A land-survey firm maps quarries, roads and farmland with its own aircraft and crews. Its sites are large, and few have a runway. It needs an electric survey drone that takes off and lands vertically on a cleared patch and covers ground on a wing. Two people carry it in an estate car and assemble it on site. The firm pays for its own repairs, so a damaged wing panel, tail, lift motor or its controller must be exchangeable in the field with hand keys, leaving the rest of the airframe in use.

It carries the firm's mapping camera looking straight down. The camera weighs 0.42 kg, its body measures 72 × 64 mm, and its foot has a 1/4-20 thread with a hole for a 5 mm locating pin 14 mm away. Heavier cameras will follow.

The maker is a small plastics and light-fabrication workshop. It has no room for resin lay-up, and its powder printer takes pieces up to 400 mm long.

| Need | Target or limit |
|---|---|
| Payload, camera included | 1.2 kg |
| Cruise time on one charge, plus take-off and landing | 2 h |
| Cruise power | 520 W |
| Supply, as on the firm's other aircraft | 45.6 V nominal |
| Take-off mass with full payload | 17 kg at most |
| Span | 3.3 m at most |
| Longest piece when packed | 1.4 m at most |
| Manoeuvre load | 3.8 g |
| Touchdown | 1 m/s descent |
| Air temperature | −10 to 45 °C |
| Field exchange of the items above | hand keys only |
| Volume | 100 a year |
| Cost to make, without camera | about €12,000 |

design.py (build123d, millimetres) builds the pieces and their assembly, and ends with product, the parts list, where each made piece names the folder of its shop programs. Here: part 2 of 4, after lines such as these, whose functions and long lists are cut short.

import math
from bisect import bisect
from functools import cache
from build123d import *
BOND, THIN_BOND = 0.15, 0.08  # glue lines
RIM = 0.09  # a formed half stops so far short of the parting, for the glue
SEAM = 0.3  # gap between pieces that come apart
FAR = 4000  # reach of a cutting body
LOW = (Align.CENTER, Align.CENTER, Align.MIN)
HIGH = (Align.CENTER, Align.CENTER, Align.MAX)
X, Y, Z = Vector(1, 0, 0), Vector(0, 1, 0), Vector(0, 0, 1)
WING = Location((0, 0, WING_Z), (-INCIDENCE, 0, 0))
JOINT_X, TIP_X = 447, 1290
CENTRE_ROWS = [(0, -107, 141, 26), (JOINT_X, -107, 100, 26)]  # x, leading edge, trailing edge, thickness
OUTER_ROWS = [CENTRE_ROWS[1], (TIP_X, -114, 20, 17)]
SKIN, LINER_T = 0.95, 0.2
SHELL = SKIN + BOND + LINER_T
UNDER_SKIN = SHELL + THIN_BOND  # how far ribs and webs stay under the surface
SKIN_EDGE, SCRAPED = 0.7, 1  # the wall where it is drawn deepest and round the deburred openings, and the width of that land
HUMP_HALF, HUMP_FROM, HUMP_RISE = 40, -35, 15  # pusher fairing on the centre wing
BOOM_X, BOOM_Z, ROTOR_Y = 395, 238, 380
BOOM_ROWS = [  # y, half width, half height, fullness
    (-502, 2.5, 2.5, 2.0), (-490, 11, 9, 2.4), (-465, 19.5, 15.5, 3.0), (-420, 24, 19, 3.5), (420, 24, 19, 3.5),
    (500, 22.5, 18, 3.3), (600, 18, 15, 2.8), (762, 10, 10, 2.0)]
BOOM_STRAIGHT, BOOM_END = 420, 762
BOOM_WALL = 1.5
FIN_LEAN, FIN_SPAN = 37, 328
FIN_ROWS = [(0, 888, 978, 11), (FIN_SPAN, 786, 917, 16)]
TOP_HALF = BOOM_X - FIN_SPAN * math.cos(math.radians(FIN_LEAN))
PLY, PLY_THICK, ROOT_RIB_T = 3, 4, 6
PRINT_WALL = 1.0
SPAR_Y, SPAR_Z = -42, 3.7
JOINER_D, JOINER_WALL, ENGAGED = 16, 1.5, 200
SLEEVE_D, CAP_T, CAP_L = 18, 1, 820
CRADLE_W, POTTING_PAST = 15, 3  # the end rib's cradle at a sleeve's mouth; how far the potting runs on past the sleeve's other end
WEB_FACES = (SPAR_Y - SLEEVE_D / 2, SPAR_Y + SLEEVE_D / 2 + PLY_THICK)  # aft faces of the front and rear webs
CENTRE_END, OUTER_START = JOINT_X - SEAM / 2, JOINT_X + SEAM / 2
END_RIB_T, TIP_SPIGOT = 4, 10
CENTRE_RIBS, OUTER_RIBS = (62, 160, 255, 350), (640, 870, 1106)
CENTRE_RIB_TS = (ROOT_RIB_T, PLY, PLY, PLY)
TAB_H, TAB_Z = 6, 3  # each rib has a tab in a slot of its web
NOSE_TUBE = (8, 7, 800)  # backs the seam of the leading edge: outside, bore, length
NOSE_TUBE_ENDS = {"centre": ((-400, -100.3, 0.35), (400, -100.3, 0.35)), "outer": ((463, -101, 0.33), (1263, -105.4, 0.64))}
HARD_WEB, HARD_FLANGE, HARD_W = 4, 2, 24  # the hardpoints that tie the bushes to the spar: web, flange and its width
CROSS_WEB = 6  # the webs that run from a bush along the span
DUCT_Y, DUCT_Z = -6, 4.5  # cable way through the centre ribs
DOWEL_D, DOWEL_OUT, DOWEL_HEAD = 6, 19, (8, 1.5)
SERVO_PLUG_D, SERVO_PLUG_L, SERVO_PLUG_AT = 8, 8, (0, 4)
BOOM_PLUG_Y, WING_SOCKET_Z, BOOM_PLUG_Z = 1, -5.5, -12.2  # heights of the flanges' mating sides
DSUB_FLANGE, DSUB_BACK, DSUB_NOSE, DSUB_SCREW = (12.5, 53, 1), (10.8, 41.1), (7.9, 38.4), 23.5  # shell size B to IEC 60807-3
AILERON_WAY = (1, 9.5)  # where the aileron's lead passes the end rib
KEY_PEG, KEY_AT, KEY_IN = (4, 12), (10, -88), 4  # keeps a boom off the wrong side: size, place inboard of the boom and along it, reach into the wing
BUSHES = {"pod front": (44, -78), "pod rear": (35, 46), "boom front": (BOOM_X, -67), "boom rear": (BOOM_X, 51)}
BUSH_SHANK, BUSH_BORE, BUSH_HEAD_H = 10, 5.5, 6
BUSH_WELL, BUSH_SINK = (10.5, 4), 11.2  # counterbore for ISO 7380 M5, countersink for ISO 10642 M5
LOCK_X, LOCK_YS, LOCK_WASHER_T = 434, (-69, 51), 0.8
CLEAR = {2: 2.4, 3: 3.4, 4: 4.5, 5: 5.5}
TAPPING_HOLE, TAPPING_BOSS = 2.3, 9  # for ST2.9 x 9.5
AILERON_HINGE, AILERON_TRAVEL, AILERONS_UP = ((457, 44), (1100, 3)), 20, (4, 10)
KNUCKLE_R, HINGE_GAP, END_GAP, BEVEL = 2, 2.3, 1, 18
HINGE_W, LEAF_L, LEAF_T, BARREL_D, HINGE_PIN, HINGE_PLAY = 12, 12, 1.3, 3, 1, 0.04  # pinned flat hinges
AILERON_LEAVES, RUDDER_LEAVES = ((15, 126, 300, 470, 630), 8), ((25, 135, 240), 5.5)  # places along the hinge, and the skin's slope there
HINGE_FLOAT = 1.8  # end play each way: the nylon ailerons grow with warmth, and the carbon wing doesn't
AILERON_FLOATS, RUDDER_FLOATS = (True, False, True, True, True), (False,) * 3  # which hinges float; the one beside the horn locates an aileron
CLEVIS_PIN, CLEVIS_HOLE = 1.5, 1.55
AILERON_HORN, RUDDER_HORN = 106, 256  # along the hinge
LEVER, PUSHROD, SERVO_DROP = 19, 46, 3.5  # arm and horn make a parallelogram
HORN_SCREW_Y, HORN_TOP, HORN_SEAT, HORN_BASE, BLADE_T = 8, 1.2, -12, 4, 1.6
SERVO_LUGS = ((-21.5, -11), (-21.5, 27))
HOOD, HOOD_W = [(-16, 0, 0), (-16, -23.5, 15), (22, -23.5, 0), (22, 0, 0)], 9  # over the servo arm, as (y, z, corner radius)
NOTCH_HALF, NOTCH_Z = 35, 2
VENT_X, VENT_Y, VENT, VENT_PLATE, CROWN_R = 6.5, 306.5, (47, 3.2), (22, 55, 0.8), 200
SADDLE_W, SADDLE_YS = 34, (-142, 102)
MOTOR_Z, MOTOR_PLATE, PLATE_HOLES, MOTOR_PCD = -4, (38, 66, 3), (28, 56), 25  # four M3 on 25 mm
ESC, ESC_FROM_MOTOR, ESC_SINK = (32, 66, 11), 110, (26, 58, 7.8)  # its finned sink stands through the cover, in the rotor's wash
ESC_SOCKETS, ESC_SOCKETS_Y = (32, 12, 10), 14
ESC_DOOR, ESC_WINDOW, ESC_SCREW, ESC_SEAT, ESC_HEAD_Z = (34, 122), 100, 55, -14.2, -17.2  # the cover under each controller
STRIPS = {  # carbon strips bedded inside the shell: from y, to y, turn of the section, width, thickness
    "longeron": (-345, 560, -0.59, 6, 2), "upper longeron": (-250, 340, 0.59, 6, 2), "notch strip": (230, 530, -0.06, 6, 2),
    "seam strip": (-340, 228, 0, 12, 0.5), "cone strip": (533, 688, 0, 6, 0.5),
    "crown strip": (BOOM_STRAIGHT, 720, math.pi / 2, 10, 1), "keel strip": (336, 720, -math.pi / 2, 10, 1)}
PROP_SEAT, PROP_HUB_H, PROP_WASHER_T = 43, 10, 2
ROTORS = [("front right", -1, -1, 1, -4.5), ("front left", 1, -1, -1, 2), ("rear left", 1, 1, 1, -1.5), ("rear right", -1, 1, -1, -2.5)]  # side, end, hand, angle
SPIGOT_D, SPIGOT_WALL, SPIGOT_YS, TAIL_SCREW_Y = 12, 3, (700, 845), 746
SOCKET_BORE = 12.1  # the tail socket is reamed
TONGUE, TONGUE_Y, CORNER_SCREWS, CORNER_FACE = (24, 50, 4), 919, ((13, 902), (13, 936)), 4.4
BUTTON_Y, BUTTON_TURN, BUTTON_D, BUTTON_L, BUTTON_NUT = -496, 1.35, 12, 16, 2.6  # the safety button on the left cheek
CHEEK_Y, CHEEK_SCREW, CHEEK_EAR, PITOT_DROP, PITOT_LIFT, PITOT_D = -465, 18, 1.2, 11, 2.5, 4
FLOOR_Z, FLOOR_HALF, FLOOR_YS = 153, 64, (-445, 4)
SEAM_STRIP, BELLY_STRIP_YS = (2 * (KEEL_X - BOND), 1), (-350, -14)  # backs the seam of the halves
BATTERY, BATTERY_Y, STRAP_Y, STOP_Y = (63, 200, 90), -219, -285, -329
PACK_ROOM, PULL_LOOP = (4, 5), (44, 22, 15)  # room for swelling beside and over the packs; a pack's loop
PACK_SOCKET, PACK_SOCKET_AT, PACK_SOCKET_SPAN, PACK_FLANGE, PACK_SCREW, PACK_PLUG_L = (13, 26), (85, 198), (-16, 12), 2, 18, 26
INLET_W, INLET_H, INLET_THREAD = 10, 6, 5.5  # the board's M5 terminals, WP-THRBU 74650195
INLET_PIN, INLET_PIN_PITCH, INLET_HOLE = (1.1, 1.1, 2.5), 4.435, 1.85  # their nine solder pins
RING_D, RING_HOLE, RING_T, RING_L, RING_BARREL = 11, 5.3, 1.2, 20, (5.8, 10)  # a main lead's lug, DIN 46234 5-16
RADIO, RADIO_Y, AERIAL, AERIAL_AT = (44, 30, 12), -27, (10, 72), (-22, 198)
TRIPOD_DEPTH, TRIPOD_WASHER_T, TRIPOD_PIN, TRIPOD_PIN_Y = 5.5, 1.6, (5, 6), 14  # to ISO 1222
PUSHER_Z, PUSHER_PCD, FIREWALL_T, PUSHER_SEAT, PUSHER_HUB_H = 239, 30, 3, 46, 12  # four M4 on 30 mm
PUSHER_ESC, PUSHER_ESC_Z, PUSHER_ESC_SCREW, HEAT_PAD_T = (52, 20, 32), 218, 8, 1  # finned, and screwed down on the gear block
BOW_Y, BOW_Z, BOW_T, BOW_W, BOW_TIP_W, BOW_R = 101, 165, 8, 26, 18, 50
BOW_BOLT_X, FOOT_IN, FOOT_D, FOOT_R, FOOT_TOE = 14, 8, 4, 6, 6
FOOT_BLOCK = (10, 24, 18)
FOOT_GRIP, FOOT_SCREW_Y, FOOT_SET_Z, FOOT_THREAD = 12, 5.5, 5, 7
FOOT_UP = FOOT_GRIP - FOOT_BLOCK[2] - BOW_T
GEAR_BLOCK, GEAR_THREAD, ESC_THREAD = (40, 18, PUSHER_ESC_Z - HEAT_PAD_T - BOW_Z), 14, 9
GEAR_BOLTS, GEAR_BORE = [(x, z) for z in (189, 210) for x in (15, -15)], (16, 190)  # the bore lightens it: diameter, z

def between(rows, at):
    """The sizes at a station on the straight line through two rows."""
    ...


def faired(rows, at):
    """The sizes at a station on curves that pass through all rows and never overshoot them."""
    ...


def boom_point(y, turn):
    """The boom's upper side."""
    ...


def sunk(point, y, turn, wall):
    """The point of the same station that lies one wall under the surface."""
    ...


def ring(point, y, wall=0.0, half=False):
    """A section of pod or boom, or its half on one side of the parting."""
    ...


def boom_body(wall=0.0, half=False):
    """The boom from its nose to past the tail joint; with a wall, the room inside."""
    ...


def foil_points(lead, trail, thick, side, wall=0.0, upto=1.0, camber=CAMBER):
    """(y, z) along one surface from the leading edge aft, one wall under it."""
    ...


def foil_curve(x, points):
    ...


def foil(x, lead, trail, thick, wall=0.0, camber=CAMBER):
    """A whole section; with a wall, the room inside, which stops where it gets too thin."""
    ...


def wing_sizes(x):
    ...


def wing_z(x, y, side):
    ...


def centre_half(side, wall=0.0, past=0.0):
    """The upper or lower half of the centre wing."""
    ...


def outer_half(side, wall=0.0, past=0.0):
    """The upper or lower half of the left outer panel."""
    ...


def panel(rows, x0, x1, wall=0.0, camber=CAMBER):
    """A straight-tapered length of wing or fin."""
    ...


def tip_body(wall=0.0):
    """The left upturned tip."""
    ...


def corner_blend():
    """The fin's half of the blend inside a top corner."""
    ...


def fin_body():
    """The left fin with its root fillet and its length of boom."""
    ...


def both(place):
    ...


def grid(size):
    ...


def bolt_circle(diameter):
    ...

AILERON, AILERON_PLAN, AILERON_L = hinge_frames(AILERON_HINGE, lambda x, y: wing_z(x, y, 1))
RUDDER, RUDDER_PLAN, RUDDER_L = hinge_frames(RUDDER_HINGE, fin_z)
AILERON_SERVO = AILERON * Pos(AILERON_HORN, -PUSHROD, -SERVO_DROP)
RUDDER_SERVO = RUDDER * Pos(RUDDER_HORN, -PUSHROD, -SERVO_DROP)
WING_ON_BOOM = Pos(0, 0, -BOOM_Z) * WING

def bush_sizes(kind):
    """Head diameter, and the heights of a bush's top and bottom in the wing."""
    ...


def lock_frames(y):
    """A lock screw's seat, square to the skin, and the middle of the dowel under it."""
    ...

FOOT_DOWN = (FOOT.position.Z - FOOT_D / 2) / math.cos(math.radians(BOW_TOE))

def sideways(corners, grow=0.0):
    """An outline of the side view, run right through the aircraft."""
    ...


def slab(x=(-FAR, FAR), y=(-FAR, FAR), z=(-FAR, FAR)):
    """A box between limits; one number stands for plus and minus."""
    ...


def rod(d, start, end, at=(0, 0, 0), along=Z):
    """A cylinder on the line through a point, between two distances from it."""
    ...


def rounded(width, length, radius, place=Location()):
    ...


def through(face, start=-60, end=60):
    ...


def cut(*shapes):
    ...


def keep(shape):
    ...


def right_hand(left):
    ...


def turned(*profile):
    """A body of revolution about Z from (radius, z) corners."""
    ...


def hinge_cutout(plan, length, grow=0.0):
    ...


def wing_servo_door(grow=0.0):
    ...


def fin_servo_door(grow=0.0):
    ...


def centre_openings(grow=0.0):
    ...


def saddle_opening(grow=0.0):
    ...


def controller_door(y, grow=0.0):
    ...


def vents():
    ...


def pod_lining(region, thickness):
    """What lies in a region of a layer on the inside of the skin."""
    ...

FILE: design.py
def make_gear_block():
    with BuildPart() as block:
        Box(*GEAR_BLOCK, align=LOW)
        for s in (1, -1):
            cut(rod(5, 0, GEAR_THREAD, (s * BOW_BOLT_X, 0, 0)), rod(4.2, 0, GEAR_THREAD + 3, (s * BOW_BOLT_X, 0, 0)))
            mouth = (s * PUSHER_ESC_SCREW, 0, GEAR_BLOCK[2])
            cut(rod(3, 0, ESC_THREAD, mouth, -Z), rod(2.5, 0, ESC_THREAD + 2, mouth, -Z))
        cut(*(rod(4, -10, 10, (x, 0, z - BOW_Z), Y) for x, z in GEAR_BOLTS), rod(GEAR_BORE[0], -10, 10, (0, 0, GEAR_BORE[1] - BOW_Z), Y))
    return block.part


def make_rear_foot():
    with BuildPart() as foot:
        with BuildLine(Plane.YZ) as path:
            FilletPolyline((0, FOOT_UP), (0, -FOOT_DOWN), (FOOT_R + FOOT_TOE, -FOOT_DOWN), radius=FOOT_R)
        with BuildSketch(Plane.XY.offset(FOOT_UP)):
            Circle(FOOT_D / 2)
        sweep(path=path.wire())
    return foot.part


def make_foot_block():
    """Hangs under the bow's tip; the wire bears on the floor of its bore."""
    with BuildPart() as block:
        Box(*FOOT_BLOCK, align=LOW)
        cut(rod(FOOT_D + 0.1, 0, FOOT_GRIP), rod(3, -10, 10, (0, 0, FOOT_SET_Z), X))
        for s in (1, -1):
            mouth = (0, s * FOOT_SCREW_Y, FOOT_BLOCK[2])
            cut(rod(3, 0, FOOT_THREAD, mouth, -Z), rod(2.5, 0, FOOT_THREAD + 2, mouth, -Z))
    return block.part


# ---------------------------------------------------------------- wing

def wing_skin(half, side, openings):
    """A formed skin; openings(grow) gives the faces that are routed out of it."""
    with BuildPart() as skin:
        add(half(side), clean=False)
        cut(*(through(face) for face in openings(0)))
        cut(half(side, SKIN, 2))
        cut(*(half(side, SKIN_EDGE, 2) & through(face, side * 1.5, side * 60) for face in openings(SCRAPED)))
    return skin.part


def bush_holes(side, grow=0.0):
    spots = [(s * x, y, bush_sizes(kind)[0] if side > 0 else BUSH_SHANK) for s in (1, -1) for kind, (x, y) in BUSHES.items()]
    return [Face(Wire.make_circle(d / 2 + 0.05 + grow, Plane((x, y, 0)))) for x, y, d in spots]


def lock_holes():
    return [place * rod(CLEAR[3], -4, 2) for y in LOCK_YS for place in both(lock_frames(y)[0])]


def make_centre_upper_skin():
    with BuildPart() as skin:
        add(wing_skin(centre_half, 1, lambda grow: bush_holes(1, grow)), clean=False)
        cut(*lock_holes())
    return skin.part


def make_centre_lower_skin():
    return wing_skin(centre_half, -1, lambda grow: [*bush_holes(-1, grow), *centre_openings(grow)])


def outer_openings(side, grow):
    return [hinge_cutout(AILERON_PLAN, AILERON_L, grow), *[wing_servo_door(grow)] * (side < 0)]


@cache
def outer_skin(side):
    return wing_skin(outer_half, side, lambda grow: outer_openings(side, grow))


def make_left_upper_skin():
    return outer_skin(1)


def make_left_lower_skin():
    return outer_skin(-1)


def make_right_upper_skin():
    return right_hand(outer_skin(1))


def make_right_lower_skin():
    return right_hand(outer_skin(-1))


def liner(stations, side, openings):
    """Carbon sheet, bonded into a skin while that lies in its tool; it carries the torsion and keeps the skin from buckling"""
    sections = []
    for x in stations:
        lead, trail, thick = wing_sizes(x)
        outer, inner = (foil_curve(x, foil_points(lead, trail, thick, side, wall, 1 - 1.6 / (2.3 * thick))).trim(5 / (trail - lead), 1) for wall in (SHELL - LINER_T, SHELL))
        sections.append(Wire([outer, Edge.make_line(outer @ 1, inner @ 1), inner, Edge.make_line(inner @ 0, outer @ 0)]))
    with BuildPart() as sheet:
        add(Solid.make_loft(sections, ruled=True), clean=False)
        cut(*openings)
    return sheet.part


CENTRE_STATIONS = (-CENTRE_END, -HUMP_HALF - 8, HUMP_HALF + 8, CENTRE_END)


def make_centre_upper_liner():
    return liner(CENTRE_STATIONS, 1, [*map(through, bush_holes(1)), *lock_holes()])


def make_centre_lower_liner():
    return liner(CENTRE_STATIONS, -1, map(through, [*bush_holes(-1), *centre_openings(0.5)]))


@cache
def outer_liner(side):
    return liner((OUTER_START, *OUTER_RIBS, TIP_X - 1), side, map(through, outer_openings(side, 0)))


def inside_z(x, ys, side):
    """How far a flat edge that spans the given y's can reach toward a skin."""
    return side * (min(side * wing_z(x, y, side) for y in ys) - UNDER_SKIN)


def web(stations, thickness, ribs=()):
    upper, lower = ([(u, inside_z(x, (y - thickness, y), side)) for u, x, y in stations] for side in (1, -1))
    with BuildPart() as piece:
        with BuildSketch():
            with BuildLine():
                Spline(upper)
                Spline(lower)
                for k in (0, -1):
                    Line(upper[k], lower[k])
            make_face()
            for x, width in ribs:
                with Locations((x + width / 2, TAB_Z), (-x - width / 2, TAB_Z)):
                    Rectangle(width + 0.2, TAB_H + 0.2, mode=Mode.SUBTRACT)
        extrude(amount=thickness)
    return piece.part


def straight_web(x0, x1, y, ribs):
    return web([(x, x, y) for x in (x0 + (x1 - x0) * k / 12 for k in range(13))], PLY_THICK, ribs)


CENTRE_WEB = (END_RIB_T - CENTRE_END, CENTRE_END - END_RIB_T)
OUTER_WEB = (OUTER_START + ROOT_RIB_T, TIP_X - TIP_SPIGOT - 2)
OUTER_CAP_X = OUTER_WEB[0] + 1


def make_centre_front_web():
    return straight_web(*CENTRE_WEB, WEB_FACES[0], [(x, PLY) for x in CENTRE_RIBS[::2]])


def make_centre_rear_web():
    return straight_web(*CENTRE_WEB, WEB_FACES[1], zip(CENTRE_RIBS, CENTRE_RIB_TS))


def make_outer_front_web():
    return straight_web(*OUTER_WEB, WEB_FACES[0], [(x, PLY) for x in OUTER_RIBS])


def make_outer_rear_web():
    return straight_web(*OUTER_WEB, WEB_FACES[1], [(x, PLY) for x in OUTER_RIBS])


HINGE_SPAR = AILERON_PLAN * Pos(0, -HINGE_GAP - BOND)


def leaf_frames(leaves):
    """Each flat hinge of a surface, in the hinge's frame; its leaves lie along the skin."""
    places, slope = leaves
    return [Location((x, 0, 0), (-slope, 0, 0)) for x in places]


def leaf_slot(way):
    """Room for the fixed (-1) or moving (1) leaf and its glue."""
    return slab(HINGE_W / 2 + BOND, (0, way * (LEAF_L + 1)), LEAF_T / 2 + BOND)


def make_hinge_spar():
    spots = [(u, (HINGE_SPAR * Pos(u, 0)).position) for u in (AILERON_L * k / 8 for k in range(9))]
    with BuildPart() as spar:
        add(web([(u, p.X, p.Y) for u, p in spots], PLY))
        for leaf in leaf_frames(AILERON_LEAVES):
            floor = (AILERON * leaf * Pos(0, -HINGE_GAP, -LEAF_T / 2 - RIM)).position.Z
            cut(Pos(leaf.position.X, floor) * slab(HINGE_W / 2 + BOND, (0, 10), 10))
    return spar.part


def rib_face(x):
    return Plane.YZ.location.inverse() * Face(foil(0, *wing_sizes(x), UNDER_SKIN))


def rib(x, duct=False, thickness=PLY):
    """From the rear web aft, to the trailing edge or to the hinge spar."""
    (x0, y0), (x1, y1) = AILERON_HINGE
    back = y0 + (y1 - y0) * (x + PLY - x0) / (x1 - x0) - HINGE_GAP - BOND - PLY - 0.03 if x0 < x < x1 else wing_sizes(x)[1] - 22
    with BuildPart() as piece:
        with BuildSketch():
            add(rib_face(x + thickness))
            with Locations(((WEB_FACES[1] + back) / 2, 0)):
                Rectangle(back - WEB_FACES[1], 60, mode=Mode.INTERSECT)
            with Locations((WEB_FACES[1], TAB_Z)):
                Rectangle(2 * (PLY_THICK - SEAM), TAB_H)
            if duct:
                with Locations((DUCT_Y, DUCT_Z)):
                    SlotOverall(32, 13, mode=Mode.SUBTRACT)
        extrude(amount=thickness)
    return piece.part


def make_pod_rib():
    return rib(CENTRE_RIBS[0], True, ROOT_RIB_T)


def make_second_rib():
    return rib(CENTRE_RIBS[1], True)


def make_third_rib():
    return rib(CENTRE_RIBS[2], True)


def make_boom_rib():
    return rib(CENTRE_RIBS[3], True)


def make_inner_rib():
    return rib(OUTER_RIBS[0])


def make_middle_rib():
    return rib(OUTER_RIBS[1])


def make_outer_rib():
    return rib(OUTER_RIBS[2])


def nose_tube(part):
    """The frame of the tube in the "centre" or left "outer" leading edge, with Z along it."""
    start, stop = (Vector(spot) for spot in NOSE_TUBE_ENDS[part])
    return Plane(start, z_dir=stop - start).location


def nose_rib(x):
    """From the front web forward, to a seat for the nose tube."""
    y, z = between(NOSE_TUBE_ENDS["centre" if x < JOINT_X else "outer"], x + PLY / 2)
    front, back = y + 2.5, WEB_FACES[0] - PLY_THICK
    with BuildPart() as piece:
        with BuildSketch():
            add(rib_face(x + PLY))
            with Locations(((front + back) / 2, 0)):
                Rectangle(back - front, 60, mode=Mode.INTERSECT)
            with Locations((back, TAB_Z)):
                Rectangle(2 * (PLY_THICK - SEAM), TAB_H)
            with Locations((y, z)):
                Circle(NOSE_TUBE[0] / 2 + RIM, mode=Mode.SUBTRACT)
        extrude(amount=PLY)
    return piece.part


def make_pod_nose_rib():
    return nose_rib(CENTRE_RIBS[0])


def make_third_nose_rib():
    return nose_rib(CENTRE_RIBS[2])


def make_inner_nose_rib():
    return nose_rib(OUTER_RIBS[0])


def make_middle_nose_rib():
    return nose_rib(OUTER_RIBS[1])


def make_outer_nose_rib():
    return nose_rib(OUTER_RIBS[2])


DOWELS = [lock_frames(y)[1] for y in LOCK_YS]


def make_root_rib():
    with BuildPart() as piece:
        with BuildSketch():
            add(rib_face(OUTER_START + ROOT_RIB_T))
            for at, d in (((SPAR_Y, SPAR_Z), SLEEVE_D + 0.25), (SERVO_PLUG_AT, SERVO_PLUG_D), *(((p.position.Y, p.position.Z), DOWEL_D - 0.05) for p in DOWELS)):
                with Locations(at):
                    Circle(d / 2 + 0.05, mode=Mode.SUBTRACT)
        extrude(amount=ROOT_RIB_T)
    return piece.part


def bush_boss(kind, x):
    return rod(bush_sizes(kind)[0] + 5, -30, 30, (x, BUSHES[kind][1], 0))


def bush_bore(kind, x):
    """A bush's head bears on the shoulder."""
    (head, top, _), spot = bush_sizes(kind), (x, BUSHES[kind][1], 0)
    return rod(BUSH_SHANK + 2 * BOND, -30, 30, spot).fuse(rod(head + 2 * BOND, top - BUSH_HEAD_H, 30, spot))


def wing_core(x, half):
    """The room between the skins at one station, drawn out to both sides."""
    return panel([(k, *wing_sizes(x)) for k in (0, 1)], -half, half, UNDER_SKIN)


SPAR_FACES = (WEB_FACES[0] - PLY_THICK - BOND, WEB_FACES[1] + BOND)


def make_front_hardpoint():
    (x, y), face = BUSHES["pod front"], SPAR_FACES[0]
    with BuildPart() as piece:
        add([bush_boss("pod front", 0), slab(HARD_WEB, (y, face), 30), slab(HARD_W / 2, (face - HARD_FLANGE, face), 30)])
        keep(wing_core(x - HARD_W / 2, HARD_W))
        cut(bush_bore("pod front", 0))
    return piece.part


def make_rear_hardpoint():  # spans between the pod ribs
    (x, y), face = BUSHES["pod rear"], CENTRE_RIBS[0] - BOND
    with BuildPart() as piece:
        add(Pos(0, y) * slab(face, CROSS_WEB / 2, 30))
        for s in (1, -1):
            add([bush_boss("pod rear", s * x), Pos(0, y) * slab((s * (face - HARD_FLANGE), s * face), HARD_W / 2, 30)])
        keep(wing_core(face, face + 1))
        cut(*(bush_bore("pod rear", s * x) for s in (1, -1)))
    return piece.part


@cache
def make_left_end_rib():  # a frame that takes the dowels, both boom bushes and the boom's socket
    wall, inner, kinds = CENTRE_END - END_RIB_T, BOOM_X + 8, ("boom front", "boom rear")
    seat = WING_SOCKET_Z + DSUB_FLANGE[2]
    with BuildPart() as piece:
        add(slab((wall, CENTRE_END), 150, 30))
        add([slab((LOCK_X - 9, wall), (p.position.Y - 7, p.position.Y + 7), 30) for p in DOWELS])
        for kind, face, s in zip(kinds, SPAR_FACES, (-1, 1)):
            add([slab((inner, inner + HARD_WEB), (face, s * 150), 30), Pos(inner, 0) * slab(HARD_W / 2, (face, face + s * HARD_FLANGE), 30)])
            add([bush_boss(kind, BOOM_X), Pos(0, BUSHES[kind][1]) * slab((BOOM_X, LOCK_X), CROSS_WEB / 2, 30)])
            add(Pos(0, BOOM_PLUG_Y) * slab((BOOM_X - 4, inner + 1), (s * (DSUB_BACK[1] / 2 + SEAM), s * (DSUB_SCREW + 4)), (seat, seat + TAPPING_BOSS)))
        add(Pos(0, SPAR_Y) * slab((wall - HARD_W, wall), CRADLE_W / 2, 30))  # cradles the sleeve's mouth
        add(rod(SERVO_PLUG_D + 4, CENTRE_END - 10, wall, (0, *SERVO_PLUG_AT), X))
        keep(panel(CENTRE_ROWS, BOOM_X - 20, JOINT_X + 5, UNDER_SKIN))
        cut(rod(SLEEVE_D + 0.2, BOOM_X, JOINT_X, (0, SPAR_Y, SPAR_Z), X), rod(SERVO_PLUG_D + 0.2, CENTRE_END - 11, JOINT_X, (0, *SERVO_PLUG_AT), X))
        cut(*(bush_bore(kind, BOOM_X) for kind in kinds), rod(6, inner - 1, inner + HARD_WEB + 1, (0, *AILERON_WAY), X))
        cut(*(rod(TAPPING_HOLE, seat, seat + TAPPING_BOSS, (BOOM_X, BOOM_PLUG_Y + s * DSUB_SCREW, 0)) for s in (1, -1)))
        mouth, bore = CENTRE_END - LOCK_X, (DOWEL_D + SEAM) / 2
        for place in DOWELS:
            cut(place * Rot(0, 90, 0) * turned((0, -10), (bore, -10), (bore, mouth - 0.6), (bore + 0.6, mouth), (0, mouth)), place * rod(CLEAR[3], -3.6, 20))
    return piece.part


def make_right_end_rib():
    return right_hand(make_left_end_rib())


def bush_profile(kind):
    """(radius, z) round a bush, from its bottom face."""
    head, top, bottom = bush_sizes(kind)
    h, bore = round(top - bottom, 1), BUSH_BORE / 2
    seat = [(BUSH_SINK / 2, h), (bore, h - BUSH_SINK / 2 + bore)] if kind.startswith("boom") else [(BUSH_WELL[0] / 2, h), (BUSH_WELL[0] / 2, h - BUSH_WELL[1]), (bore, h - BUSH_WELL[1])]
    return [(bore, 0), (BUSH_SHANK / 2 - 0.3, 0), (BUSH_SHANK / 2, 0.3), (BUSH_SHANK / 2, h - BUSH_HEAD_H), (head / 2, h - BUSH_HEAD_H), (head / 2, h), *seat]


def make_pod_front_bush():
    return turned(*bush_profile("pod front"))


def make_pod_rear_bush():
    return turned(*bush_profile("pod rear"))


def make_boom_front_bush():
    return turned(*bush_profile("boom front"))


def make_boom_rear_bush():
    return turned(*bush_profile("boom rear"))


def tube(outside, bore, length):
    with BuildPart() as piece:
        Cylinder(outside / 2, length, align=LOW)
        Hole(bore / 2)
    return piece.part


def make_joiner():
    return tube(JOINER_D, JOINER_D - 2 * JOINER_WALL, 2 * ENGAGED)


SPAR = WING * Pos(0, SPAR_Y)


def potting(mouth, sleeve_end, cap_from):
    """Thickened epoxy that fills the spar box round a sleeve, and so ties it to both webs and both caps; Y = 0 is the middle of the spar."""
    back = sleeve_end + math.copysign(POTTING_PAST, sleeve_end - mouth)
    with BuildPart() as resin:
        add(slab((mouth, back), SLEEVE_D / 2 - THIN_BOND, 30))
        for side in (1, -1):
            cut(SPAR.inverse() * cap_place(cap_from, side) * slab(z=(-side * (CAP_T / 2 + THIN_BOND), side * FAR)))
        cut(rod(SLEEVE_D, JOINT_X, sleeve_end, (0, 0, SPAR_Z), X), rod(JOINER_D + 2 * SEAM, 0, TIP_X, (0, 0, SPAR_Z), X))
    return resin.part


def make_left_centre_potting():
    wall = CENTRE_WEB[1]
    with BuildPart() as resin:
        add(potting(wall - THIN_BOND, CENTRE_END - ENGAGED, -CAP_L / 2))
        cut(slab((wall - HARD_W - THIN_BOND, wall), CRADLE_W / 2 + THIN_BOND, 30))
    return resin.part


def make_right_centre_potting():
    return right_hand(make_left_centre_potting())


def make_outer_potting():
    return potting(OUTER_WEB[0] + THIN_BOND, OUTER_START + ENGAGED, OUTER_CAP_X)


DOWEL_L, DOWEL_HOLE = ROOT_RIB_T + DOWEL_OUT, OUTER_START + ROOT_RIB_T - LOCK_X


def make_dowel():
    r, (head, head_h) = DOWEL_D / 2, DOWEL_HEAD
    with BuildPart() as dowel:
        add(turned((0, -head_h), (head / 2, -head_h), (head / 2, 0), (r, 0), (r, DOWEL_L - 1), (r - 1, DOWEL_L), (0, DOWEL_L)))
        cut(rod(3, -5, 5, (0, 0, DOWEL_HOLE), X))
    return dowel.part


@cache
def make_left_wing_tip():  # printed apart from the skins and bonded on
    with BuildPart() as tip:
        add(tip_body())
        cut(tip_body(PRINT_WALL))
        add(panel(OUTER_ROWS, TIP_X - TIP_SPIGOT, TIP_X + 1, UNDER_SKIN) & slab(y=(-108, 0)))
        with BuildSketch(Plane.YZ.offset(TIP_X - TIP_SPIGOT)):
            with Locations((-66, 2.6)):
                SlotOverall(60, 9)
        extrude(amount=TIP_SPIGOT + 8, mode=Mode.SUBTRACT)
    return tip.part


def make_right_wing_tip():
    return right_hand(make_left_wing_tip())


# ---------------------------------------------------------------- control surfaces

def control_surface(outer, inner, length, horn, leaves, floats):
    """The part of a panel behind its hinge, in the hinge's frame: hollow, with a knuckle, a bevel below it, a post for the horn and slots for the hinges."""
    reach, frames = 30 * math.tan(math.radians(BEVEL)), leaf_frames(leaves)
    room = slab((1.5, length - 1.5), (5, 90), 40).cut(*(Pos(leaf.position) * slab(HINGE_W / 2 + 2, LEAF_L - 1, 50) for leaf in frames))
    with BuildPart() as surface:
        with BuildSketch(Plane.YZ):
            Polygon((0, 0), (reach, -30), (90, -30), (90, 10), (0, 10), align=None)
        extrude(amount=length)
        keep(outer)
        cut(inner & room)
        add([rod(2 * KNUCKLE_R - 0.2, 0, length, along=X), rod(7, HORN_SEAT, HORN_TOP, (horn, HORN_SCREW_Y, 0))])
        cut(rod(CLEAR[2], -20, 5, (horn, HORN_SCREW_Y, 0)), rod(6, HORN_TOP, 5, (horn, HORN_SCREW_Y, 0)))
        for leaf, floating in zip(frames, floats):
            cut(leaf * slab(HINGE_W / 2 + SEAM + floating * HINGE_FLOAT, (-5, BARREL_D / 2 + SEAM), 4), leaf * leaf_slot(1))
    return surface.part


def aileron_panel(wall=0.0):
    return AILERON.inverse() * panel(OUTER_ROWS, JOINT_X, TIP_X, wall)


@cache
def aileron():
    return control_surface(aileron_panel(), aileron_panel(PRINT_WALL), AILERON_L - HINGE_FLOAT, AILERON_HORN, AILERON_LEAVES, AILERON_FLOATS)


@cache
def make_left_inner_aileron():  # two bonded lengths fit the printer
    with BuildPart() as piece:
        add(aileron())
        keep(slab((-1, AILERON_L / 2)))
    return piece.part


@cache
def make_left_outer_aileron():
    middle = AILERON_L / 2
    with BuildPart() as piece:
        add(aileron())
        keep(slab((middle, FAR)))
        add(aileron_panel(PRINT_WALL / 2) & slab((middle, middle + 2), (4, 15)))
        add(aileron_panel(PRINT_WALL + BOND) & slab((middle - 8, middle + 1), (5.2, 14)))
    return piece.part


def make_right_inner_aileron():
    return right_hand(make_left_inner_aileron())


def make_right_outer_aileron():
    return right_hand(make_left_outer_aileron())


@cache
def make_left_ruddervator():
    outer, inner = (RUDDER.inverse() * panel(FIN_ROWS, 0, FIN_SPAN, wall, 0) for wall in (0, PRINT_WALL))
    with BuildPart() as piece:
        add(control_surface(outer, inner, RUDDER_L, RUDDER_HORN, RUDDER_LEAVES, RUDDER_FLOATS))
        cut(rod(4.2, RUDDER_L - 3, RUDDER_L + 1, (0, 9, -3.3), X))  # lets the powder out
    return piece.part


def make_right_ruddervator():
    return right_hand(make_left_ruddervator())


def make_horn():
    under = HORN_SEAT - HORN_BASE
    with BuildPart() as horn:
        add(slab(4, (HORN_SCREW_Y - 4, HORN_SCREW_Y + 4), (under, HORN_SEAT)))
        with BuildSketch(Plane.YZ):
            Polygon((4.5, HORN_SEAT - 0.2), (0.8, under + 0.8), (3.4, under - 2), (5.5, under + 0.2), align=None)
        extrude(amount=2, both=True)
        with BuildSketch(Plane.YZ):
            Polygon((3, under + 2), (-1.7, -LEVER + 1.7), (1.8, -LEVER - 1.6), (5, under), align=None)
            with Locations((0, -LEVER)):
                Circle(2.5)
                Circle(CLEVIS_HOLE / 2, mode=Mode.SUBTRACT)
        extrude(amount=BLADE_T / 2, both=True)
        cut(rod(CLEAR[2], -20, 0, (0, HORN_SCREW_Y, 0)))
    return horn.part

@cache
def make_left_servo_bay():
    outer, bedded, inner = (panel(OUTER_ROWS, JOINT_X, TIP_X, UNDER_SKIN + wall) for wall in (0, PRINT_WALL / 2, PRINT_WALL))
    with BuildPart() as bay:
        add(through(wing_servo_door(2.5)))
        keep(outer)
        cut(through(wing_servo_door(-1.5), end=0).fuse(through(wing_servo_door(-1.5), -1) & inner))
        cut(AILERON_SERVO * slab((-50, -30), (3, 13), (-20, 4)))
        add([AILERON_SERVO * rod(6.5, 1, 12, (x, y, 0)) & bedded for x, y in SERVO_LUGS])
        cut(*(AILERON_SERVO * rod(3, 0, 4.5, (x, y, 0)) for x, y in SERVO_LUGS))
    return bay.part


def make_right_servo_bay():
    return right_hand(make_left_servo_bay())


def servo_cover(door, outer, inner, lugs):
    """A piece of the lower skin, with two posts that press the servo's lugs and a hood over its arm; lugs are (frame, x, y)."""
    shaft = lugs[0][0]
    with BuildPart() as cover:
        add(through(door, end=0))
        cut(inner)
        add([frame * rod(6.8, -20, -1, (x, y, 0)) for frame, x, y in lugs])
        keep(outer)
        add((shaft * (sideways(HOOD) & slab(HOOD_W / 2))).cut(inner))
        cut(shaft * (sideways([(PUSHROD if y > 0 else y, z, r) for y, z, r in HOOD], -PRINT_WALL) & slab(HOOD_W / 2 - PRINT_WALL)))
        for frame, x, y in lugs:
            cut(frame * rod(4.6, -30, -2.2, (x, y, 0)), frame * rod(CLEAR[2], -5, 0, (x, y, 0)))
    return cover.part


@cache
def make_left_wing_cover():
    outer, inner = (panel(OUTER_ROWS, JOINT_X, TIP_X, wall) for wall in (0, SHELL))
    return servo_cover(wing_servo_door(-SEAM), outer, inner, [(AILERON_SERVO, x, y) for x, y in SERVO_LUGS])


def make_right_wing_cover():
    return right_hand(make_left_wing_cover())


@cache
def make_left_fin_cover():
    outer, inner = (panel(FIN_ROWS, 0, FIN_SPAN, wall, 0) for wall in (0, PRINT_WALL))
    return servo_cover(fin_servo_door(-SEAM), outer, inner, [(RUDDER_SERVO, -x, y) for x, y in SERVO_LUGS])


def make_right_fin_cover():
    return right_hand(make_left_fin_cover())


# ---------------------------------------------------------------- booms and tail

def boom_half():
    return boom_body(0.0, True).cut(boom_body(BOOM_WALL)) & slab(y=(-FAR, BOOM_END), z=(RIM, FAR))


def make_boom_top():
    with BuildPart() as half:
        add(boom_half(), clean=False)
        cut(*(Pos(0, s * ROTOR_Y) * slab(40, NOTCH_HALF, (NOTCH_Z, 40)) for s in (1, -1)))
        cut(*(through(face, 5) for face in (saddle_opening(), *vents())), rod(CLEAR[3], 0, 20, (0, TAIL_SCREW_Y, 0)))
    return half.part


def make_boom_bottom():
    with BuildPart() as half:
        add(boom_half(), clean=False)
        cut(*(through(controller_door(s * (ROTOR_Y - ESC_FROM_MOTOR)), 5) for s in (1, -1)))
    return half.part


def make_vent_plate():
    """Bent to the boom's crown, on which Z = 0 lies."""
    width, length, thickness = VENT_PLATE
    with BuildPart() as plate:
        with BuildSketch():
            RectangleRounded(width, length, 4)
            add([Pos(0, VENT_Y) * face for face in vents()[:2]], mode=Mode.SUBTRACT)
        extrude(amount=2 * thickness, both=True)
        keep(rod(2 * (CROWN_R + thickness), -length, length, (0, 0, -CROWN_R), Y))
        cut(rod(2 * CROWN_R, -length, length, (0, 0, -CROWN_R), Y))
    return plate.part


def strip_corners(y, turn, width, thickness):
    """The section of a strip whose edges lie on the inside of the boom: its bedded face, then its free face."""
    def bed(angle):
        spot = sunk(boom_point, y, abs(angle), BOOM_WALL + (BOND if turn else THIN_BOND))
        return Vector(spot.X, y, math.copysign(spot.Z, angle))

    spread = 0.2
    for _ in range(4):
        spread *= width / (bed(turn + spread) - bed(turn - spread)).length
    a, b = bed(turn - spread), bed(turn + spread)
    inward = (b - a).normalized().cross(Y) * thickness
    return [a, b, b + inward, a + inward]


def boom_strip(name):
    """The longerons carry the bending to the motors, and the other strips take it past the rear notch to the tail"""
    y0, y1, *section = STRIPS[name]
    stations = {y0, y1, *range(max(y0, BOOM_STRAIGHT), y1, 20)}
    with BuildPart() as strip:
        loft([Face(Wire.make_polygon(strip_corners(y, *section))) for y in sorted(stations)], ruled=True)
    return strip.part


def boom_length(y0, y1, wall=0.0):
    return Solid.extrude(Face(ring(boom_point, y0, wall)), Y * (y1 - y0))


def boom_room(y0, y1, both_pairs=False):
    """The room for what is lowered between the lower longerons and lies on them, and under the upper pair too."""
    (side, knee), (foot, heel) = ((p.X - BOND, p.Z) for p in strip_corners(0, *STRIPS["longeron"][2:])[2:])
    above = [(side, -knee), (foot, -heel), (foot, 30), (30, 30)] if both_pairs else [(side, NOTCH_Z + SEAM), (30, NOTCH_Z + SEAM)]
    edge = [(30, -30), (foot, -30), (foot, heel), (side, knee), *above]
    beside = [Solid.extrude(Face(Wire.make_polygon([(s * x, y0, z) for x, z in edge])), Y * (y1 - y0)) for s in (1, -1)]
    return boom_length(y0, y1, BOOM_WALL + BOND).cut(*beside)


BOOM_BOLTS = [WING_ON_BOOM * Pos(0, BUSHES[kind][1], bush_sizes(kind)[2]) for kind in ("boom front", "boom rear")]
KEY_SEATS = both(WING_ON_BOOM * Pos(-KEY_AT[0], KEY_AT[1], wing_z(BOOM_X, KEY_AT[1], -1) + KEY_IN - KEY_PEG[1]))  # for a left and a right boom


def make_saddle():
    lead, trail, thick = wing_sizes(BOOM_X)
    seat = [(p.Y, p.Z) for p in ((WING_ON_BOOM * Pos(0, y, z)).position for y, z in foil_points(lead, trail, thick, -1, -0.4))]
    front, back, crown = SADDLE_YS[0] - 6, SADDLE_YS[1] + 6, faired(BOOM_ROWS, 0)[1]
    with BuildPart() as pylon:
        with BuildSketch(Plane.YZ):
            with BuildLine():
                TangentArc((SADDLE_YS[0], crown), seat[0], tangent=(1, 0))
                Spline(seat)
                Polyline(seat[-1], (back, crown), (back, 13), (front, 13), (front, crown), (SADDLE_YS[0], crown))
            make_face()
        extrude(amount=SADDLE_W, both=True)
        keep(through(saddle_opening(-BOND)))
    with BuildPart() as saddle:
        add([slab(30, (front, back), (8, 30)), *(Pos(0, p.position.Y) * slab(30, 2, 30) for p in BOOM_BOLTS)])  # flange and frames
        keep(boom_room(front - 1, back + 1, True))
        add(pylon.part)
        cut(slab(13, (front + 10, back - 10), (-13, 17)), slab(13, z=(0, 13)))
        cut(slab(13, (BOOM_BOLTS[0].position.Y + 9, BOOM_BOLTS[1].position.Y - 9), (0, 40)))
        add([place * slab(14, 6, (-12, -1)).fuse(rod(12, -2, 0)) for place in BOOM_BOLTS])
        add([seat * rod(KEY_PEG[0] + 4, -1.5, 6) for seat in KEY_SEATS])
        cut(*(seat * rod(KEY_PEG[0] + 0.1, 0, KEY_PEG[1]) for seat in KEY_SEATS))
        plug = WING_ON_BOOM * Pos(0, BOOM_PLUG_Y, BOOM_PLUG_Z - DSUB_FLANGE[2])
        for s in (1, -1):
            add(plug * slab(14, (s * (DSUB_BACK[1] / 2 + SEAM), s * (DSUB_SCREW + 4)), (-TAPPING_BOSS, 0)))
            cut(plug * rod(TAPPING_HOLE, -TAPPING_BOSS, 0, (0, s * DSUB_SCREW, 0)))
        for place in BOOM_BOLTS:
            cut(place * rod(6, -13, 0), place * rod(12, 0, 5))
    return saddle.part


def make_motor_cradle():
    """Y points to the wing; the frame on that side takes the controller's cover, and passes the controller with its plugs in."""
    seat, bay = MOTOR_Z - MOTOR_PLATE[2], Pos(0, ESC_FROM_MOTOR)
    keel = strip_corners(0, *STRIPS["keel strip"][2:])[2]
    with BuildPart() as cradle:
        add([slab(30, NOTCH_HALF + 3, 30), slab(30, (0, ESC_FROM_MOTOR + ESC_DOOR[1] / 2 + 5), (-30, -5))])
        keep(boom_room(-50, 200))
        cut(slab(30, NOTCH_HALF, (seat, 30)), slab(9, NOTCH_HALF + 8, (-15, 6)), slab(16, 22, (-13, 0)))
        cut(slab(ESC_DOOR[0] / 2, (NOTCH_HALF + 3, 200), (ESC_SEAT + 6, 0)), slab(keel.X + SEAM, NOTCH_HALF + 11, (-30, keel.Z + BOND)))
        cut(*(rod(4, seat - 6.5, seat, (x, y, 0)) for x, y in grid(PLATE_HOLES)))
        cut(through(controller_door(ESC_FROM_MOTOR), end=ESC_SEAT))
        cut(bay * slab(ESC_DOOR[0] / 2, ESC_WINDOW / 2, 30), bay * slab(30, ESC_WINDOW / 2, (-30, -11)), bay * slab(30, ESC_DOOR[1] / 2 - 2, (-30, ESC_SEAT)))
        cut(*(bay * rod(4, -30, 0, (0, s * ESC_SCREW, 0)) for s in (1, -1)))
    return cradle.part


def make_controller_cover():
    """Carries a lift controller, which comes out with it"""
    with BuildPart() as cover:
        add(through(controller_door(0, -SEAM), end=ESC_SEAT))
        keep(boom_length(-ESC_DOOR[1], ESC_DOOR[1]))
        cut(slab(ESC_SINK[0] / 2 + SEAM, ESC_SINK[1] / 2 + SEAM, 30))
        for s in (1, -1):
            cut(through(rounded(24, 14, 2, Pos(0, s * (ESC[1] + ESC_WINDOW) / 4)), -17))
            cut(rod(CLEAR[3], -30, 0, (0, s * ESC_SCREW, 0)), rod(6.5, -30, ESC_HEAD_Z, (0, s * ESC_SCREW, 0)))
    return cover.part


def make_motor_plate():
    with BuildPart() as plate:
        with BuildSketch():
            RectangleRounded(*MOTOR_PLATE[:2], 5)
            Circle(6, mode=Mode.SUBTRACT)
            with Locations(*grid(PLATE_HOLES), *bolt_circle(MOTOR_PCD)):
                Circle(CLEAR[3] / 2, mode=Mode.SUBTRACT)
        extrude(amount=MOTOR_PLATE[2])
    return plate.part


def make_tail_socket():
    floor, bore = SPIGOT_YS[0] - SEAM, SOCKET_BORE / 2
    _, strip_end, *section = STRIPS["crown strip"]
    flat = [(y, strip_corners(y, *section)[2].Z - BOND, 0) for y in (floor - 11, strip_end + 1)]
    with BuildPart() as socket:
        add(slab(y=(floor - 10, BOOM_END)))
        keep(boom_body(BOOM_WALL + BOND))
        cut(*(Rot(0, turn, 0) * sideways([*flat, (strip_end + 1, 20, 0), (floor - 11, 20, 0)]) for turn in (0, 180)))  # flats for the crown and keel strips
        cut(Rot(-90, 0, 0) * turned((0, floor - 3.5), (bore, floor), (bore, BOOM_END - 0.6), (bore + 0.6, BOOM_END), (0, BOOM_END)))
        cut(rod(SERVO_PLUG_D + 0.2, floor - 11, floor + 1, along=Y), rod(CLEAR[3], 0, 20, (0, TAIL_SCREW_Y, 0)))
    return socket.part


def make_tail_spigot():
    with BuildPart() as spigot:
        add(rod(SPIGOT_D, 0, SPIGOT_YS[1] - SPIGOT_YS[0], along=Y))
        cut(rod(SPIGOT_D - 2 * SPIGOT_WALL, -1, FAR, along=Y), rod(SERVO_PLUG_D, -1, SERVO_PLUG_L, along=Y), rod(3, 0, 10, (0, TAIL_SCREW_Y - SPIGOT_YS[0], 0)))
    return spigot.part


@cache
def make_left_fin():
    lugs, leaves = [(-x, y, 0) for x, y in SERVO_LUGS], [RUDDER * leaf for leaf in leaf_frames(RUDDER_LEAVES)]
    with BuildPart() as room:
        add(panel(FIN_ROWS, TONGUE[0] + 4, FIN_SPAN - 15, PRINT_WALL, 0))
        cut(RUDDER_PLAN * slab(y=(-HINGE_GAP - 1.5, 200)), RUDDER_PLAN * slab((25, RUDDER_HORN - 12), (-41.2, -40)))
        cut(*(RUDDER_SERVO * rod(6.5, 1, 12, at) for at in lugs))
        cut(*(leaf * slab(HINGE_W / 2 + 1.5, LEAF_L - 1, 20) for leaf in leaves))
    with BuildPart() as fin:
        add(fin_body())
        cut(Rot(0, -FIN_LEAN / 2, 0) * slab((-50, 0)), through(hinge_cutout(RUDDER_PLAN, RUDDER_L)))
        cut(room.part)
        cut(through(fin_servo_door(), end=-2), *(RUDDER_SERVO * rod(3, 0, 4.5, at) for at in lugs))
        cut(rod(SPIGOT_D + 0.2, BOOM_END, SPIGOT_YS[1], (FIN_SPAN, 0, 0), Y), rod(10, BOOM_END, 880, (FIN_SPAN, 0, 0), Y))
        cut(slab((FIN_SPAN - 20, FIN_SPAN), (SPIGOT_YS[1] + 3, SPIGOT_YS[1] + 27), 3), *(leaf * leaf_slot(-1) for leaf in leaves))
        cut(Pos(0, TONGUE_Y) * slab((-5, TONGUE[0] + SEAM), TONGUE[1] / 2 + 0.15, TONGUE[2] / 2 + 0.1))
        for x, y in CORNER_SCREWS:
            cut(rod(CLEAR[3], -10, 10, (x, y, 0)), *(rod(8, s * CORNER_FACE, s * 10, (x, y, 0)) for s in (1, -1)))
    return fin.part


def make_right_fin():
    return right_hand(make_left_fin())


def make_tail_top():
    rows, blend = [(x, *FIN_ROWS[0][1:]) for x in (0, TOP_HALF)], Pos(-TOP_HALF, 0) * corner_blend()
    with BuildPart() as top:
        add(panel(rows, -TOP_HALF - 5, TOP_HALF + 5, camber=0))
        add([blend, blend.mirror(Plane.YZ)])
        cut(panel(rows, 8 - TOP_HALF, TOP_HALF - 8, PRINT_WALL, 0).cut(Pos(0, TONGUE_Y) * slab(TOP_HALF - 22, 0.6, 10)))
        cut(*(rod(4.2, -10, 0, (s * (TOP_HALF - 14), TONGUE_Y, 0)) for s in (1, -1)))  # let the powder out
        for s in (1, -1):
            corner = Location((s * TOP_HALF, 0, 0), (0, s * FIN_LEAN, 0))
            cut(corner * Rot(0, -s * FIN_LEAN / 2, 0) * slab((0, s * 50)))
            add(corner * Pos(0, TONGUE_Y) * slab((-s * 1.5, s * TONGUE[0]), TONGUE[1] / 2, TONGUE[2] / 2))
            cut(*(corner * rod(CLEAR[3], -5, 5, (s * x, y, 0)) for x, y in CORNER_SCREWS))
    return top.part


# ---------------------------------------------------------------- bought parts

def hexagon(flats, start, end):
    with BuildPart() as prism:
        with BuildSketch(Plane.XY.offset(start)):
            RegularPolygon(flats / 2, 6, major_radius=False)
        extrude(amount=end - start)
    return prism.part


def shank(d, length):
    return turned((0, -length), (0.38 * d, -length), (d / 2, 0.12 * d - length), (d / 2, 0), (0, 0))


def button_screw(d, length):
    with BuildPart() as screw:
        with BuildSketch(Plane.XZ):
            with BuildLine():
                Polyline((0.4 * d, 0.55 * d), (0, 0.55 * d), (0, 0), (0.95 * d, 0), (0.95 * d, 0.08 * d))
                RadiusArc((0.4 * d, 0.55 * d), (0.95 * d, 0.08 * d), d)
            make_face()
        revolve(axis=Axis.Z)
        add(shank(d, length))
        cut(hexagon(0.62 * d, 0.15 * d, d))
    return screw.part


def cap_screw(d, length):
    with BuildPart() as screw:
        Cylinder(0.75 * d + 0.5, d, align=LOW)
        add(shank(d, length))
        cut(hexagon(0.8 * d, 0.45 * d, d))
    return screw.part


def sunk_screw(d, length):
    with BuildPart() as screw:
        Cone(d / 2, 1.12 * d, 0.62 * d, align=HIGH)
        add(shank(d, length))
        cut(hexagon(0.6 * d, -0.44 * d, 0))
    return screw.part


def pan_screw(d, length, pointed=True):
    with BuildPart() as screw:
        Cylinder(0.95 * d, 0.8 * d, align=LOW)
        fillet(screw.edges().sort_by(Axis.Z)[-1], 0.35 * d)
        add(turned((0, -length), (0.1 * d, -length), (d / 2, 0.8 * d - length), (d / 2, 0), (0, 0)) if pointed else shank(d, length))
        cut(slab(0.45 * d, 0.1 * d, (0.35 * d, d)), slab(0.1 * d, 0.45 * d, (0.35 * d, d)))
    return screw.part


def nut(d, flats, height):
    with BuildPart() as piece:
        add(hexagon(flats, 0, height))
        Hole(d / 2)
    return piece.part


def lock_nut(d, flats, height, collar):
    with BuildPart() as piece:
        add(hexagon(flats, 0, height))
        with Locations((0, 0, height)):
            Cone(0.47 * flats, 0.4 * flats, collar, align=LOW)
        Hole(d / 2)
    return piece.part


def insert(d, length):
    return turned((d / 2, -length), (d / 2 + 0.5, -length), (d / 2 + 0.5, 0), (d / 2, 0))


def spacer(height):
    with BuildPart() as piece:
        add([hexagon(5.5, 0, height), shank(3, 6)])
        cut(rod(3, height - 5, height))
    return piece.part


def pin(d, length):
    return turned((0, 0), (0.4 * d, 0), (d / 2, d / 10), (d / 2, length - d / 10), (0.4 * d, length), (0, length))


def press_nut(grip):
    return turned((1.5, -0.8), (3.5, -0.8), (3.5, 0), (2.3, 0), (2.3, grip), (1.5, grip))


def unit_box(size, radius=2):
    with BuildPart() as piece:
        Box(*size, align=LOW)
        fillet(piece.edges().filter_by(Axis.Z), radius)
    return piece.part


def make_thumb_screw():
    with BuildPart() as screw:
        add([rod(7, 0, 6), shank(4, 16)])
        with BuildSketch(Plane.YZ):
            with Locations((0, 7.5)):
                SlotOverall(15, 5)
        extrude(amount=0.9, both=True)
    return screw.part


def motor_base(outside, bearing, height, pcd, thread):
    """Foot with four tapped holes, and the tube that holds both bearings."""
    r = bearing / 2
    with BuildPart() as base:
        add(turned((r, 0), (outside / 2, 0), (outside / 2, 5), (r + 2, 6.5), (r + 2, height), (r, height), (r, height - 5), (r - 1, height - 5), (r - 1, 8), (r, 8)))
        cut(*(rod(thread, 0, 7, (x, y, 0)) for x, y in bolt_circle(pcd)))
    return base.part


def motor_stator(bore, outside, start, end, teeth):
    with BuildPart() as stator:
        with BuildSketch(Plane.XY.offset(start)):
            Circle(0.33 * outside)
            with PolarLocations(0.39 * outside, teeth):
                RectangleRounded(0.21 * outside, 1.7 * outside / teeth, 1.2)
            Circle(bore / 2, mode=Mode.SUBTRACT)
        extrude(amount=end - start)
    return stator.part


def make_lift_bell():
    with BuildPart() as bell:
        add(turned((0, 1), (3, 1), (3, 2.3), (2.5, 2.3), (2.5, 3), (3, 3), (3, 26), (4, 26), (4, 30), (10, 30), (22.6, 27), (22.6, 7.5), (26, 7.5), (26, 27),
                   (24.5, 29), (11, 33), (8, 35), (8, PROP_SEAT), (3, PROP_SEAT), (3, 65), (0, 65)))
        with BuildSketch(Plane.XY.offset(26.5)):
            Circle(22.4)
            Circle(13.5, mode=Mode.SUBTRACT)
            with PolarLocations(18, 6):
                Rectangle(14, 4.5, mode=Mode.SUBTRACT)
        extrude(amount=8, mode=Mode.SUBTRACT)
    return bell.part


def make_pusher_bell():
    with BuildPart() as bell:
        add(turned((0, 1), (4, 1), (4, 2.3), (3.5, 2.3), (3.5, 3), (4, 3), (4, 36), (5.2, 36), (5.2, 38), (19, 38), (19, 7.5), (22, 7.5), (22, 38),
                   (19.5, 41), (11, 42), (11, PUSHER_SEAT), (4, PUSHER_SEAT), (4, 71), (0, 71)))
        with BuildSketch(Plane.XY.offset(37)):
            with PolarLocations(15, 6):
                Circle(3)
        extrude(amount=6, mode=Mode.SUBTRACT)
    return bell.part


def make_spinner_nut():
    with BuildPart() as spinner:
        with BuildSketch(Plane.XZ):
            with BuildLine():
                Polyline((1.2, 20), (0, 20), (0, 12), (3, 12), (3, 0), (5.3, 0), (5.3, 6))
                TangentArc((5.3, 6), (1.2, 20), tangent=(0, 1))
            make_face()
        revolve(axis=Axis.Z)
        cut(rod(2, -6, 6, (0, 0, 14.5), X))
    return spinner.part


def make_servo():
    with BuildPart() as servo:
        add([slab((-39, -4), (-7, 23), 5), slab((-25.5, -17.5), (-14.5, 30.5), 1)])
        cut(*(rod(CLEAR[2], -2, 2, (x, y, 0)) for x, y in SERVO_LUGS), rod(5.05, -10, -4, along=X))
    return servo.part


def make_servo_arm():
    with BuildPart() as arm:
        add([rod(5, -10, -3.8, along=X), rod(7, -3.8, BLADE_T / 2, along=X)])
        with BuildSketch(Plane.YZ):
            Polygon((-3, 0), (-2.2, -LEVER), (2.2, -LEVER), (3, 0), align=None)
            with Locations((0, -LEVER)):
                Circle(2.3)
                Circle(CLEVIS_HOLE / 2, mode=Mode.SUBTRACT)
        extrude(amount=BLADE_T / 2, both=True)
    return arm.part


def make_clevis():
    with BuildPart() as clevis:
        with BuildSketch(Plane.YZ):
            with Locations((4.5, 0)):
                SlotOverall(13, 4)
        extrude(amount=2.5, both=True)
        add(rod(3.8, 9, 18, along=Y))
        cut(slab(BLADE_T / 2 + 0.15, (-3, 7), 3), rod(CLEVIS_PIN, -3, 3, along=X), rod(2, 9.5, 18, along=Y))
    return clevis.part


def make_fixed_leaf():
    """The half of a flat hinge that has the outer knuckles and the pin."""
    with BuildPart() as leaf:
        add([slab(HINGE_W / 2, (-LEAF_L, 0), LEAF_T / 2), rod(BARREL_D, -HINGE_W / 2, HINGE_W / 2, along=X)])
        cut(slab(HINGE_W / 4 + 0.05, BARREL_D / 2 + 0.2, 5))
        add(rod(HINGE_PIN, -HINGE_W / 2, HINGE_W / 2, along=X))
    return leaf.part


def make_moving_leaf(pared=0.0):
    half = HINGE_W / 4 - pared
    with BuildPart() as leaf:
        add([slab(HINGE_W / 2, (BARREL_D / 2 + 0.2, LEAF_L), LEAF_T / 2), slab(half, (0, LEAF_L), LEAF_T / 2), rod(BARREL_D, -half, half, along=X)])
        cut(rod(HINGE_PIN + HINGE_PLAY, -HINGE_W, HINGE_W, along=X))
    return leaf.part


def make_floating_leaf():
    """The same hinge with its middle knuckle pared back on both sides, so that it slides along the pin."""
    return make_moving_leaf(HINGE_FLOAT)


def make_lift_controller():
    """Z = 0 is the rim that lies on the cover; its sockets stand on top."""
    width, length, depth = ESC_SINK
    with BuildPart() as controller:
        add([unit_box(ESC), slab(width / 2, length / 2, (-depth, 0)), Pos(0, ESC_SOCKETS_Y, ESC[2]) * unit_box(ESC_SOCKETS, 1)])
        with Locations((0, 0, -depth)), GridLocations(width / 7, 0, 7, 1):
            Box(2.5, length, depth - 1.5, align=LOW, mode=Mode.SUBTRACT)
    return controller.part


def make_pusher_controller():
    width, length, height = PUSHER_ESC
    with BuildPart() as controller:
        add(unit_box(PUSHER_ESC))
        for s in (1, -1):
            cut(*(slab((s * (width / 2 - 9), s * width), length, (z, z + 2.5)) for z in range(3, height - 1, 4)))
            cut(rod(CLEAR[3], 0, height, (s * PUSHER_ESC_SCREW, 0, 0)))
    return controller.part


def make_thermal_pad():
    with BuildPart() as pad:
        Box(*GEAR_BLOCK[:2], HEAT_PAD_T, align=HIGH)
        with GridLocations(2 * PUSHER_ESC_SCREW, 0, 2, 1):
            Hole(CLEAR[3] / 2)
    return pad.part


def dsub_back(depth):
    """Flange and potted back of a D-sub connector that mates toward +Z."""
    with BuildPart() as back:
        add([through(rounded(*DSUB_FLANGE[:2], 1.5), -DSUB_FLANGE[2], 0), through(rounded(*DSUB_BACK, 1), -depth, 0)])
        cut(*(rod(3.1, -2, 0, (0, s * DSUB_SCREW, 0)) for s in (1, -1)))
    return back.part


def make_wing_socket():
    with BuildPart() as socket:
        add([dsub_back(11.5), through(rounded(*DSUB_NOSE, 2), 0, 6.2)])
    return socket.part


def make_boom_plug():
    with BuildPart() as plug:
        add([dsub_back(16), through(rounded(DSUB_NOSE[0] + 1.5, DSUB_NOSE[1] + 1.6, 2.7), 0, 5.9)])
        cut(through(rounded(DSUB_NOSE[0] + 0.5, DSUB_NOSE[1] + 0.6, 2.2), 0, 6))
    return plug.part


def make_battery():
    width, reach, height = PULL_LOOP
    with BuildPart() as pack:
        with BuildSketch(Plane.XY.offset(BATTERY[2] - height - 8)):
            with Locations((0, -BATTERY[1] / 2)):
                RectangleRounded(width, 2 * reach, 14)
                RectangleRounded(width - 3, 2 * reach - 3, 12.5, mode=Mode.SUBTRACT)
        extrude(amount=height)
        add(unit_box(BATTERY, 4))
    return pack.part


def make_battery_socket():
    width, height = PACK_SOCKET
    with BuildPart() as socket:
        add([slab(width / 2, PACK_SOCKET_SPAN, height / 2), slab(8, (-PACK_FLANGE, 0), PACK_SCREW + 4)])
        for s in (1, -1):
            cut(rod(3.2, -3, 1, (0, 0, s * PACK_SCREW), Y), rod(8, PACK_SOCKET_SPAN[0], -2, (0, 0, s * height / 4), Y))
    return socket.part


def make_battery_plug():
    width, height = PACK_SOCKET
    with BuildPart() as plug:
        add(slab(width / 2, (PACK_SOCKET_SPAN[0] - PACK_PLUG_L, PACK_SOCKET_SPAN[0]), height / 2))
        fillet(plug.edges().filter_by(Axis.Y), 3)
        add([rod(8, PACK_SOCKET_SPAN[0], -3, (0, 0, s * height / 4), Y) for s in (1, -1)])
    return plug.part


def make_main_terminal():
    with BuildPart() as terminal:
        Box(INLET_W, INLET_W, INLET_H, align=LOW)
        with GridLocations(INLET_PIN_PITCH, INLET_PIN_PITCH, 3, 3):
            Box(*INLET_PIN, align=HIGH)
        cut(rod(5, INLET_H - INLET_THREAD, INLET_H))
    return terminal.part


def make_main_lug():
    """The lead leaves along Y."""
    bore, length = RING_BARREL
    centre = (0, 0, RING_T + bore / 2)
    with BuildPart() as lug:
        with BuildSketch():
            Circle(RING_D / 2)
            Rectangle(bore, RING_L, align=(Align.CENTER, Align.MIN))
            Circle(RING_HOLE / 2, mode=Mode.SUBTRACT)
        extrude(amount=RING_T)
        add(rod(bore + 2 * RING_T, RING_L - length, RING_L, centre, Y))
        cut(rod(bore, RING_L - length, RING_L, centre, Y))
    return lug.part


def make_safety_button():
    r = BUTTON_D / 2
    return turned((0, -BUTTON_L), (r, -BUTTON_L), (r, 0), (r + 1, 0), (r + 1, 0.8), (r - 1, 1.5), (r - 1.5, 1.5), (r - 1.5, 1), (0, 1))


def make_aerial():
    with BuildPart() as aerial:
        add(pod_lining(Pos(0, *AERIAL_AT) * slab((0, FAR), AERIAL[0] / 2, AERIAL[1] / 2), SEAM_STRIP[1]))
    return aerial.part


def make_camera():
    """Z = 0 is the tripod foot; the lens looks down."""
    with BuildPart() as camera:
        add([through(rounded(72, 64, 5), -44.5, -2.5), slab(12, (-12, 19), (-2.5, 0))])
        add(turned((0, -72), (21, -72), (24, -76), (27, -76), (27, -44.5), (0, -44.5)))
        cut(rod(6.35, -TRIPOD_DEPTH, 0), rod(TRIPOD_PIN[0] + 0.1, -5, 0, (0, TRIPOD_PIN_Y, 0)))
    return camera.part


def make_pitot():
    with BuildPart() as pitot:
        add(Rot(0, 90, 0) * turned((0, -10), (PITOT_D / 2, -10), (PITOT_D / 2, 50), (0.9, 56), (0.6, 56), (0.6, 45), (0, 45)))
        add([rod(2.2, -12, 0, (x, 0, 0)) for x in (2.5, -2.5)])
    return pitot.part


def make_battery_strap():
    height = BATTERY[2] + PLY
    with BuildPart() as strap:
        with BuildSketch(Plane.XZ):
            RectangleRounded(2 * FLOOR_HALF + 3, height + 3, 1.5)
            Rectangle(2 * FLOOR_HALF, height, mode=Mode.SUBTRACT)
        extrude(amount=10, both=True)
    return strap.part


# ---------------------------------------------------------------- places
# Copies count left before right; rotors run front right, front left, rear left, rear right; servos run ailerons before ruddervators.

SIDES = ((1, "Left", 1), (2, "Right", -1))
BOOMS = [Pos(s * BOOM_X, 0, BOOM_Z) for s in (1, -1)]
CRADLES = [Location((side * BOOM_X, end * ROTOR_Y, BOOM_Z), (0, 0, 90 + 90 * end)) for _, side, end, _, _ in ROTORS]
MOTORS = [cradle * Pos(0, 0, MOTOR_Z) for cradle in CRADLES]
BELLS = [motor * Rot(0, 0, rotor[4]) for motor, rotor in zip(MOTORS, ROTORS)]
BOOM_ROTORS = {1: (2, 3), 2: (1, 4)}
